Hello,

We sell garden and porch decorations, and customers keep asking for a miniature of the old farmyard lever pump: foot, barrel, spout and a long curved handle. It is an ornament and will never move water. But people can't resist a pump handle, so it has to work: lift the handle and the rod goes down into the barrel by at least 15 mm, let go and the handle falls back by itself.

It will stand loose on shelves, window ledges and garden tables. With the handle down it should be between 190 and 240 mm tall. It may take up no more than 270 mm from side to side with the handle anywhere in its swing, and no more than 60 mm from front to back. It should feel like a serious lump in the hand, so at least 0.8 kg, but stay under 1.1 kg for the parcel rate. It must stand by itself on a table that slopes 5 degrees, wherever the handle is.

Somebody will hold the barrel and force the handle past the ends of its swing. Please allow for 50 N on the grip, either way, without anything breaking. Nothing may drop off when the pump is picked up and carried.

It will live mostly under a porch roof, with some rain and damp. We want one dark, old-looking brown all over, slightly glossy.

We expect to sell 5,000 a year. This is a mid-priced gift: cost matters, but it must not look or feel cheap. It should reach us assembled, with nothing for the customer to adjust. How and where it is made is up to you.

Regards

The designer's answer:

**What the brief comes down to**

The pump has to look right, move freely and survive a strong hand. Three cases size it:
- Grip forced toward the barrel with the handle down: 50 N, 113 mm below the pivot, is 5.7 N·m.
- Grip forced upward at the top of the swing: 50 N at 117 mm is 5.9 N·m.
- Standing on a 5° slope with the handle raised, when the weight lies furthest off centre.

**Decisions**

1. **One closed column, no pump inside.** A working pump needs a removable top to get its plunger in. Here that would add a piece and a joint for nothing. Foot, barrel, cap, spout and handle arm are therefore one piece, and only a rod enters the cap.

2. **Grey cast iron, EN-GJL-250.** The weight target decides this. The same shape in aluminium would weigh about 0.99 × 2.7/7.2 = 0.37 kg, far below 0.8 kg. Sand casting suits 5,000 a year, since patterns are cheap beside die-casting tools, and a sand core can form a hollow wider than its openings.

3. **A hollow barrel.** The barrel is 34.5 mm across with a 25 mm hollow, which leaves a 4.75 mm wall. A plain 13 mm hole over the same 55 mm would leave π/4 × (25² − 13²) × 55 = 20 cm³ more iron, or 0.14 kg. That makes 1.13 kg, over the limit. The hollow narrows to 13 mm through the pedestal and opens under the foot, so the core is held at both ends. The spout stays solid, with a shallow 13 mm blind hole in its mouth. A hollow spout would need another core and carry no water.

4. **Everything in one plane.** Spout, barrel, arm and handle share the middle plane. The foot, 51 mm across, is then the deepest feature, and the body parts along that plane in the mould.

5. **Lever sizes from the stroke.** The pivot is 44.5 mm off the axis and 165 mm high. The rod hangs 46.2 mm from it, 54° above level. A 40° swing lowers the rod by 46.2 × (sin 54.2° − sin 14.2°) = 26 mm. Each stop has at least one cast face, and I allow each 6° of scatter. With both early, 18 mm remains. A 30 mm arm would leave only 12 mm. Letting the handle rise to level would make the pump about 274 mm wide, so the swing ends at 40°.

6. **A loose guide instead of a link.** The rod's upper end moves 18 mm sideways as the head turns. In a close 5.5 mm hole through the 6.6 mm of cap, a 5 mm rod could lean only about 4°, and it would bind. An extra link would cure that at the price of another joint. I make the hole 13 mm and let the rod lean.

7. **Stops beside the pivot.** With the handle down, a swelling on the bar meets the heels of the arm's fork with a 4.9 mm lever about the screw: 5650/4.9 = 1150 N. Raised, the nose of the handle's lug meets the slot's floor with a 7.8 mm lever: 5870/7.8 = 750 N. Stops further out would see less force, but they would show.

8. **M5 screws as pivots.** I treat the fulcrum screw as a beam held at mid-thread, with a 9.6 mm span and the load spread over the 5 mm lug. Its moment is 1150 × (9.6/4 − 5/8) = 2040 N·mm. On a 4.02 mm thread root that is 320 MPa, against 640 MPa yield for class 8.8. An M4 would see about 670 MPa. Both cheeks are tapped, so the head tightens against the near cheek's own thread and cannot squeeze the brittle fork shut.

9. **Forks sawn from solid.** The arm's fork and the handle's head are 16 mm thick, with 6 mm slots and 5 mm cheeks. Casting such narrow slots would need thin cores and still leave rough faces. The 5 mm lug and the 5 mm rod each get 1 mm of side play before paint.

10. **A hook that stays on.** The rod's first bend wraps its screw, and the slot's floor behind it leaves 0.6 mm of play. The floor lies back 25° to open the vee in which the hook rests, so that the hook turns instead of wedging. The gap between the hook's tail and the shank is under 2 mm, too narrow for a 5 mm screw.

**Making the pieces**

- **Body:** sand cast around one core, with 2° of draft. The thick fork gets a riser, because the threads go there and must be sound. The foot is then faced and the mouth drilled. The arm is slotted, drilled, countersunk and tapped.
- **Handle:** sand cast lying flat, without a core. The flutes in its sides open toward both mould halves. The lug is cast to size, and the head has a riser. The head slot is one plunge of a 63 mm saw, and both pivots are drilled in the same set-up.
- **Rod:** 5 mm S235 wire, bent in one plane, cut off and tumbled.
- **Bought:** two ISO 7046-2 M5 × 16 countersunk screws, class 8.8, with a nylon locking patch on the 3.5 mm of thread next to the head.
- **Finish:** brown paint, 40 µm, before assembly. Threads and the lug's hole are masked. Left dry, this bare metal would rust first and could keep the handle from falling back, so both pivots get waterproof grease at assembly.

**Putting it together**

1. Stand the body on its foot.
2. Grease the hole in the handle's lug, and slide the lug into the arm's slot from outside.
3. Drive the fulcrum screw until its head is tight.
4. Grease the inside of the rod's hook, and lower the rod into the cap, with the hook in the head's slot.
5. Drive the rod screw through the hook.
6. Work the handle and see that it falls back.

**Check against the brief**

| Target | Verdict |
| --- | --- |
| 190 to 240 mm tall | Met: 216 mm |
| 270 mm wide at most | Met: 238 mm, about 247 mm with a late upper stop |
| 60 mm deep at most | Met: 51 mm |
| 0.8 to 1.1 kg | Met: 0.99 kg |
| Rod travel 15 mm | Met: 26 mm, 18 mm with both stops early |
| Handle falls back | To be tested; I estimate 0.4 N at the tip to hold it up |
| Stands on 5° | To be tested; with the centre of mass an estimated 10 mm off axis, it would have to lie 15.5/tan 5° = 177 mm high to tip |
| 50 N on the grip | To be tested; the screw holds by calculation, and I estimate 100 MPa in the cheeks against 250 MPa |
| Nothing drops off | To be tested; the rod reaches about 16 mm into the cap at its highest. The lug and the hook could work the two pivot screws loose if only tightening held them, so both have a nylon locking patch close under the head, within the near cheek, where neither rubs on it |
| Damp and rain | To be tested |
| Brown, slightly glossy | Colour met; gloss to be judged on samples |
| Arrives assembled, nothing to adjust | Met: both screws are driven home before packing, and no piece has a setting |
| Mid-priced, but not cheap to look at or feel | Not costed: castings, machining and paint have to be priced before release. Whether the pump looks cheap, or the handle's sideways rocking feels so, has to be judged on the first painted and assembled pumps |

**Weak spots I accept**

- The lug runs on a screw thread. With its play the handle can rock sideways by up to about 3°.
- Forcing the handle will bruise the heels and the thread crests slightly.
- The rest position varies by some degrees between castings, because the faces that meet there are left as cast.
**What must change**

- Safe pumping on a shelf is missed. A few newtons on the grip can tip the pump, so the user has to steady the barrel. Off a shelf, a kilo of iron could land on someone, so the foot must reach further out under the spout and the handle. The push it must bear and its length have to be worked out and tested, and only 0.11 kg is left for it.

The model below still has the short round foot. I won't release it until the longer foot is in.

design.py (build123d, millimetres) builds the pieces and their assembly, and ends with product, the parts list, where each made piece names the folder of its shop programs. Its other words: bodies: what moves as one, the first standing still; joints: a tree, each at 0 in the pose drawn; holds_by: the pair that keeps a setting, or hand, or load; stops: copies that meet at the end of a range; followers: pushed along until they touch; order: each copy with the way it comes from, and how far; show: about six seconds of the product at work; pushed: stays until it is moved on; yearly: how many are made in a year; spec: the ratings, loads, sizes and flows of such a product.

FILE: design.py
"""Miniature cast iron pitcher pump: an ornament whose handle works a hooked rod in the barrel."""

from functools import cache
from math import asin, atan2, cos, degrees, radians, sin, tan

from build123d import *


# Both castings part on the plane y = 0. Their far sides mirror the near ones
DRAFT = 2  # also on the top of the cap and under the mouth
EDGE_R, CORNER_R, ROOT_R = 1, 2, 3

# Column, from the foot up
FOOT_D, FOOT_RIM, FOOT_H, FOOT_R = 51, 3.5, 7.5, 2.5
STEP_D, STEP_H, STEP_R = 31, 10, 1.5
NECK_D = 27
BEADS = [(22.5, 30.5), (43, 32.5)]  # height, diameter
BEAD_H, BLEND_R = 9, 6
BARREL_D, BARREL_Z, SHOULDER_H = 34.5, 58, 4
CAP_D, CAP_FLAT_D, CAP_Z, CAP_TOP = 44.5, 41, 118, 126
GUIDE_D = 13
HOLLOW_D, HOLLOW_Z, HOLLOW_TOP, HOLLOW_PEAK = 25, 63, 118, 122  # cored hollow
BORE_D = 13  # the core runs out through the foot

# Spout: each section by its under side (x, z), its upper side (x, z) and its width
SPOUT = [(10, 63.5, 10, 84.5, 20.5), (32, 66, 32, 85, 19), (52, 68, 54, 86, 17.5), (59.5, 69, 71, 86.5, 17),
         (61.5, 68.5, 79, 82, 17), (61.5, 67, 79.5, 71, 18), (59.5, 63.5, 82.5, 63.5, 23)]
MOUTH_X, MOUTH_Z, LIP_D, LIP_H = 71, 61, 25, 4
MOUTH_D, MOUTH_DEPTH, DRILL_POINT = 13, 3, 118  # blind hole in the mouth
NUB_X, NUB_Z, NUB_D, NUB_L, NUB_LEAN = 74.5, 93, 9, 16, 12  # the top of the bucket hook, a round peg that leans outward

# Arm. The handle hangs against the cast heels of its cheeks; lifted, the nose of the lug meets the floor of the slot
FULCRUM = Vector(-44.5, 165)
ARM = [((-51.6, 157.6), 1.5), ((-49.5, 172), 7.5), ((-38.5, 172), 5), ((-12.5, 122), 2), ((-18, 119.5), 2), ((-26.5, 125), 5),
       ((-44.2, 159), 4)]  # corner, radius
ARM_T = 16  # over both cheeks
SLOT_W, SLOT_SLOPE = 6, 15
SLOT_DEPTH = 7.8  # the floor falls away to both sides from a ridge so far under the fulcrum
SWING, GRIP_FORCE = 40, 50  # degrees; newtons against either stop

# Handle, from the fulcrum
BAR = [(14.5, 41.5, 11.5), (4.5, 43.5, 12.5), (-8.5, 35.5, 12.5), (-15, 18, 12), (-12.5, -8.5, 12), (-10.5, -39, 11),
       (-15.5, -66, 10.5), (-28.5, -91, 10.5), (-32, -113, 11.5), (-26.5, -130, 11.5), (-17.5, -140, 11)]  # x, z, width
BAR_T, FLUTE_DEPTH, RIM_W = 12, 2.2, 1.8
ROD_PIN = Vector(27, 37.5)
HEAD_T, HEAD_L, HEAD_ROOT_W, HEAD_SLOPE, RAMP_L = 16, 18, 13.5, 21, 5
NOSE_R, NOSE_BACK = 7.8, 1.5  # the nose's centre lies behind the rod screw
LUG = [((-9, -6.5), 0), ((-9, 7.5), 0), ((5.5, 7), 5), ((12, -3.2), 1.5), ((0, -6), 6)]  # corner, radius
LUG_T = 5  # as cast, with 1 of side play for sand and paint
PAD_T, PAD_FACING = 10.5, 186  # the swelling of the bar under the lug
PAD = [(7.2, 10.5), (10, 16)]  # depth behind the fulcrum, half length

# Screws: ISO 7046 M5 x 16, whose heads stand proud of shallow countersinks. Both cheeks of a fork are tapped in one pass,
# so that the head tightens against the near cheek's own thread and cannot draw the fork shut
SCREW_D, SCREW_PITCH, SCREW_L, SCREW_HEAD_D, SCREW_LAND = 5, 0.8, 16, 9.3, 0.5
RECESS_D, RECESS_W, RECESS_DEPTH, RECESS_SLOPE = 5.2, 1.1, 2.8, 58
SINK_D = 7.5
PIVOT_D = 5.1  # in the lug, which turns on the screw

# Rod, from its tail to its lower end
WIRE_D, WIRE_CHAMFER = 5, 0.3
HOOK_PLAY, FLOOR_PLAY = 0.1, 0.5  # the first bend wraps the screw, and the floor of the head's slot keeps it there
HOOK_R = (SCREW_D + WIRE_D) / 2 + HOOK_PLAY
HEAD_SLOT_DEPTH = HOOK_R + WIRE_D / 2 + FLOOR_PLAY
DISC_D, FLOOR_TILT = 63, 25  # the floor is the saw's arc, and lies back so that the hook cannot wedge against the screw
ROD_RUNS = [(16.5, -80, HOOK_R), (4.5, -140, 7.5), (12, 20, 15)]  # straight, bend, radius
SHANK_L = 74  # its end in the barrel
HOOK_SWING = 25  # as far as the hook turns in the head over a stroke


def polar(length, angle):
    return Vector(length * cos(radians(angle)), length * sin(radians(angle)))


def rise(run):
    return run * tan(radians(DRAFT))


def near_face(at, thickness):
    return Plane.XZ.offset(thickness / 2) * Pos(at)


def rounded(corners):
    """A side view from its corners, clockwise, each with its radius."""
    with BuildSketch() as outline:
        Polygon(*[at for at, _ in corners[::-1]], align=None)
        for at, radius in corners:
            if radius:
                fillet(vertices().sort_by_distance(at)[0], radius)
    return outline.sketch


def column():
    neck, barrel, flat = NECK_D / 2, BARREL_D / 2, CAP_FLAT_D / 2
    with BuildPart() as part:
        with BuildSketch(Plane.XZ):
            with BuildLine():
                FilletPolyline((0, 0), (FOOT_D / 2, 0), (FOOT_D / 2, FOOT_RIM), (STEP_D / 2, FOOT_H), (STEP_D / 2, STEP_H),
                               (neck, STEP_H + 1), (neck, BARREL_Z - SHOULDER_H), (barrel, BARREL_Z), (barrel, CAP_Z - 1),
                               (flat, CAP_Z), radius=[0, FOOT_R, STEP_R, STEP_R, STEP_R, ROOT_R, BLEND_R, CORNER_R])
                ThreePointArc((flat, CAP_Z), (CAP_D / 2, (CAP_Z + CAP_TOP) / 2), (flat, CAP_TOP))
                Polyline((flat, CAP_TOP), (0, CAP_TOP + rise(flat)), (0, 0))
            make_face()
            for z, d in BEADS:
                with BuildLine():
                    bead = ThreePointArc((neck, z - BEAD_H / 2), (d / 2, z), (neck, z + BEAD_H / 2))
                    Line(bead @ 1, bead @ 0)
                make_face()
                fillet([vertices().sort_by_distance(bead @ end)[0] for end in (0, 1)], BLEND_R)
        revolve(axis=Axis.Z)
    return part.part


def spout():
    rows = SPOUT
    for _ in range(2):  # cutting the corners twice blends the rows
        rows = [rows[0], *[[a + (b - a) * f for a, b in zip(p, q)] for p, q in zip(rows, rows[1:]) for f in (0.25, 0.75)], rows[-1]]
    with BuildPart() as part:
        for x0, z0, x1, z1, width in rows:
            under, upper = Vector(x0, 0, z0), Vector(x1, 0, z1)
            with BuildSketch(Plane((under + upper) / 2, x_dir=upper - under, z_dir=(z1 - z0, 0, x0 - x1))):
                Ellipse((upper - under).length / 2, width / 2)
                split(bisect_by=Plane.XZ)
        loft()
        mirror(about=Plane.XZ)
        with BuildSketch(Plane.XZ.shift_origin((MOUTH_X, 0, MOUTH_Z))):
            Polygon((0, -rise(LIP_D / 2)), (LIP_D / 2, 0), (LIP_D / 2, LIP_H), (0, 2 * LIP_H), align=None)
            fillet(vertices().group_by(Axis.X)[-1], CORNER_R)
        revolve(axis=Axis((MOUTH_X, 0, 0), (0, 0, 1)))
    return part.part


def nub():
    with BuildPart() as part:
        with BuildSketch(Plane.XZ):
            Polygon((0, -NUB_L), (NUB_D / 2 + rise(NUB_L), -NUB_L), (NUB_D / 2, -1), (0, 0), align=None)
            fillet(vertices().sort_by_distance((NUB_D / 2, 0))[0], CORNER_R)
        revolve(axis=Axis.Z)
    return Pos(NUB_X, 0, NUB_Z) * Rot(Y=NUB_LEAN) * part.part


def arm():
    outline = rounded(ARM)
    with BuildPart() as part:
        with BuildSketch(Plane.XZ):
            add(outline)
        extrude(amount=ARM_T / 2, taper=DRAFT)
        fillet(faces().sort_by(Axis.Y)[0].edges(), EDGE_R)
        mirror(about=Plane.XZ)
    return part.part


@cache
def body_blank():
    """The body's outside, as it is cast."""
    with BuildPart() as part:
        add(column())
        for limb, radius in ((spout(), ROOT_R), (nub(), CORNER_R), (arm(), CORNER_R)):
            add(limb)
            fillet(edges(Select.NEW), radius)
    return part.part


def hollow(bottom, top):
    """The room inside the column, with the rod's hole in the cap."""
    with BuildPart() as part:
        with BuildSketch(Plane.XZ):
            with BuildLine():
                FilletPolyline((0, bottom), (BORE_D / 2, bottom), (BORE_D / 2, BARREL_Z - SHOULDER_H), (HOLLOW_D / 2, HOLLOW_Z),
                               (HOLLOW_D / 2, HOLLOW_TOP), (0, HOLLOW_PEAK), radius=[0, ROOT_R, ROOT_R, ROOT_R])
                Line((0, HOLLOW_PEAK), (0, bottom))
            make_face()
        revolve(axis=Axis.Z)
        with Locations((0, 0, HOLLOW_TOP)):
            Cylinder(GUIDE_D / 2, top - HOLLOW_TOP, align=(Align.CENTER, Align.CENTER, Align.MIN))
    return part.part


def make_body():
    with BuildPart() as body:
        add(body_blank())
        add(hollow(0, CAP_TOP + 1), mode=Mode.SUBTRACT)
        with BuildSketch(Plane.XZ), Locations(FULCRUM - Vector(0, SLOT_DEPTH)):
            for slope in (SLOT_SLOPE, -SLOT_SLOPE):
                Rectangle(3 * ARM_T, 2 * ARM_T, slope, align=(Align.CENTER, Align.MIN))
        extrude(amount=SLOT_W / 2, both=True, mode=Mode.SUBTRACT)
        with Locations(near_face(FULCRUM, ARM_T)):
            CounterSinkHole(SCREW_D / 2, SINK_D / 2, ARM_T, 90)
        with BuildSketch(Plane.XZ.shift_origin((MOUTH_X, 0, MOUTH_Z))):
            point = MOUTH_D / 2 / tan(radians(DRILL_POINT / 2))
            Polygon((0, -1), (MOUTH_D / 2, -1), (MOUTH_D / 2, MOUTH_DEPTH), (0, MOUTH_DEPTH + point), align=None)
        revolve(axis=Axis((MOUTH_X, 0, 0), (0, 0, 1)), mode=Mode.SUBTRACT)
    return body.part


def bar_section(width):
    """Across the bar: a flute in each side, between two rounded rims."""
    rim, high = width / 2 - rise(BAR_T), BAR_T / 2
    with BuildSketch() as section:
        with BuildLine():
            Polyline((rim - RIM_W, high), (rim, high), (width / 2, 0), (rim, -high), (rim - RIM_W, -high))
            mirror(about=Plane.YZ)
            for y in (1, -1):
                ThreePointArc((rim - RIM_W, y * high), (0, y * (high - FLUTE_DEPTH)), (RIM_W - rim, y * high))
        make_face()
        fillet([v for v in vertices() if abs(v.Y) > 1], EDGE_R)
    return section.face()


def bar(count=32):
    """The S of the handle, with a round tip."""
    rows = Spline(*[(x, width, z) for x, z, width in BAR])  # y carries the width
    sections = []
    for k in range(count + 1):
        at, way = rows @ (k / count), rows % (k / count)
        across = Plane((at.X, 0, at.Z), x_dir=(way.Z, 0, -way.X), z_dir=(way.X, 0, way.Z))
        sections.append(across * bar_section(at.Y))
    tip = split(sections[-1], Plane(across.origin, z_dir=across.x_dir))
    with BuildPart() as part:
        loft(sections)
        revolve(tip.face(), Axis(across.origin, (0, -1, 0)), 180)
    return part.part


def head():
    with BuildPart() as part:
        with BuildSketch(Plane.XZ):
            with BuildLine():
                lean = degrees(asin((NOSE_R - HEAD_ROOT_W / 2) / HEAD_L))
                nose = CenterArc((0, 0), NOSE_R, -90 - lean, 180 + 2 * lean)
                Polyline(nose @ 1, (-HEAD_L, HEAD_ROOT_W / 2), (-HEAD_L, -HEAD_ROOT_W / 2), nose @ 0)
            make_face()
        extrude(amount=HEAD_T / 2, taper=DRAFT)
        chamfer(edges().filter_by(Axis.Z).sort_by(Axis.Y)[0], RAMP_L)
        fillet([e for e in edges() if e.bounding_box().max.Y < -1], EDGE_R)
        mirror(about=Plane.XZ)
    centre = ROD_PIN - polar(NOSE_BACK, -HEAD_SLOPE)
    return Pos(centre.X, 0, centre.Y) * Rot(Y=HEAD_SLOPE) * part.part


def lug():
    """The tongue that lies in the arm's slot, on its pad."""
    pad = [*PAD, *[(depth, -half) for depth, half in PAD[::-1]]]
    tongue = rounded(LUG)
    with BuildPart() as part:
        with BuildSketch(Plane.XZ):
            Polygon(*pad[::-1], rotation=PAD_FACING, align=None)
            fillet(vertices().sort_by_distance((0, 0))[:2], BLEND_R)
        extrude(amount=PAD_T / 2, taper=DRAFT)
        fillet(faces().sort_by(Axis.Y)[0].edges(), EDGE_R / 2)
        with BuildSketch(Plane.XZ):
            add(tongue)
        extrude(amount=LUG_T / 2, taper=DRAFT)
        mirror(about=Plane.XZ)
    return part.part


@cache
def handle_blank():
    """The handle, as it is cast."""
    with BuildPart() as part:
        add([bar(), head(), lug()])
    return part.part


def make_handle():
    with BuildPart() as handle:
        add(handle_blank())
        with BuildSketch(Plane.XZ), Locations(ROD_PIN + polar(DISC_D / 2 - HEAD_SLOT_DEPTH, FLOOR_TILT)):
            Circle(DISC_D / 2)
        extrude(amount=SLOT_W / 2, both=True, mode=Mode.SUBTRACT)
        with Locations(near_face(ROD_PIN, HEAD_T)):
            CounterSinkHole(SCREW_D / 2, SINK_D / 2, HEAD_T, 90)
        with Locations(near_face((0, 0), LUG_T)):
            Hole(PIVOT_D / 2, LUG_T)
    return handle.part


def rod_path():
    """The wire's centre line about the screw, with the shank plumb."""
    heading = -90 - sum(bend for _, bend, _ in ROD_RUNS)
    at = polar(HOOK_R, heading + 90) - polar(ROD_RUNS[0][0], heading)
    with BuildLine() as path:
        for straight, bend, radius in ROD_RUNS:
            line = PolarLine(at, straight, heading)
            at, heading = JernArc(line @ 1, line % 1, radius, bend) @ 1, heading + bend
        PolarLine(at, SHANK_L, heading)
    return Plane.XZ * path.wire()


def make_rod():
    path = rod_path()
    with BuildPart() as rod:
        with BuildSketch(Plane(path @ 0, z_dir=path % 0)):
            Circle(WIRE_D / 2)
        sweep(path=path)
        chamfer(faces().filter_by(GeomType.PLANE).edges(), WIRE_CHAMFER)
    return rod.part


def make_screw():
    """Its origin is at the rim of the head's cone."""
    r, cone = SCREW_D / 2, (SCREW_HEAD_D - SCREW_D) / 2
    with BuildPart() as screw:
        with BuildSketch(Plane.XZ):
            Polygon((0, SCREW_LAND), (0, SCREW_LAND - SCREW_L), (r, SCREW_LAND - SCREW_L), (r, -cone),
                    (r + cone, 0), (r + cone, SCREW_LAND), align=None)
        revolve(axis=Axis.Z)
        chamfer(edges().sort_by(Axis.Z)[0], SCREW_PITCH / 2)
        with BuildSketch(Plane.XZ, Plane.YZ), Locations((0, SCREW_LAND)):
            Trapezoid(RECESS_D, RECESS_DEPTH, RECESS_SLOPE, rotation=180, align=(Align.CENTER, Align.MIN))
        extrude(amount=RECESS_W / 2, both=True, mode=Mode.SUBTRACT)
    return screw.part


# The rod hangs on its screw and leans on the edge of the hole in the cap.
HOOK = FULCRUM + ROD_PIN
REACH = Vector(-GUIDE_D / 2, CAP_TOP + rise((CAP_FLAT_D - GUIDE_D) / 2)) - HOOK
ROD_LEAN = degrees(atan2(REACH.X, -REACH.Y) - asin(((rod_path() @ 1).X - WIRE_D / 2) / REACH.length))

if __name__ == "__main__":
    screw, proud = make_screw(), (SCREW_HEAD_D - SINK_D) / 2
    assembly = Compound(children=[
        Location() * make_body(),  # Body-1
        Pos(FULCRUM.X, 0, FULCRUM.Y) * make_handle(),  # Handle-1
        Pos(HOOK.X, 0, HOOK.Y) * Rot(Y=-ROD_LEAN) * make_rod(),  # Rod-1
        Pos(FULCRUM.X, -ARM_T / 2 - proud, FULCRUM.Y) * Rot(X=90) * Rot(Z=30) * screw,  # Screw-1
        Pos(HOOK.X, -HEAD_T / 2 - proud, HOOK.Y) * Rot(X=90) * Rot(Z=-25) * screw,  # Screw-2
    ])

PAINT = "#544c41 paint"
product = {
    "name": "Miniature cast iron pitcher pump",
    "yearly": 5000,
    "pieces": {
        # Grey iron of grade EN-GJL-250
        "Body": {"folder": "body", "material": "cast iron", "finish": PAINT},
        "Handle": {"folder": "handle", "material": "cast iron", "finish": PAINT},
        "Rod": {"folder": "rod", "material": "mild steel S235", "finish": PAINT},
        # Bought phosphated, with the heads painted to match
        "Screw": {"bought": "ISO 7046-2 M5x16 8.8 countersunk screw, cross recess, nylon locking patch on the 3.5 mm of thread next to the head",
                  "material": "steel", "finish": PAINT,
                  "threads": [{"male": True, "d": SCREW_D, "pitch": SCREW_PITCH,
                               "from": [0, 0, (SCREW_D - SCREW_HEAD_D) / 2], "to": [0, 0, SCREW_LAND - SCREW_L]}]},
    },
    "bodies": {"frame": ["Body-1", "Screw-1"], "handle": ["Handle-1", "Screw-2"], "rod": ["Rod-1"]},
    "joints": [
        {"name": "pump", "type": "hinge", "on": "frame", "moves": "handle", "at": [FULCRUM.X, 0, FULCRUM.Y], "axis": [0, 1, 0],
         "range": [0, SWING], "holds_by": "hand"},
        {"name": "hook", "type": "hinge", "on": "handle", "moves": "rod", "at": [HOOK.X, 0, HOOK.Y], "axis": [0, 1, 0],
         "range": [-HOOK_SWING, 0]},
    ],
    # The hole in the cap steers the rod, whose weight keeps it on the arm's side both ways
    "followers": [{"joint": "hook", "between": ["Rod-1", "Body-1"], "pushed": True}],
    "stops": [{"joint": "pump", "at": at, "between": ["Handle-1", "Body-1"]} for at in (0, SWING)],
    "order": [
        {"put": ["Body-1"]},
        {"put": ["Handle-1"], "from": [-1, 0, 0], "travel": 60},
        {"put": ["Screw-1"], "from": [0, -1, 0], "travel": 20},
        {"put": ["Rod-1"], "path": [[3, 0, 0], [0, 0, 120]]},
        {"put": ["Screw-2"], "from": [0, -1, 0], "travel": 20},
    ],
    "show": [{"move": {"pump": up * SWING, "hook": -up * HOOK_SWING}, "seconds": 1.5} for up in (1, 0, 1, 0)],
    # An ornament: the spout is blind and nothing flows. The loads are a hand that forces the grip against its stops.
    "spec": {"size": [None, None, 216], "grams": 990,
             "loads": [{"on": "Handle-1", "newtons": GRIP_FORCE, "way": [1, 0, 0], "at": [FULCRUM.X + BAR[-3][0], 0, FULCRUM.Y + BAR[-3][1]]},
                       {"joint": "pump", "newtons": GRIP_FORCE}]},
}
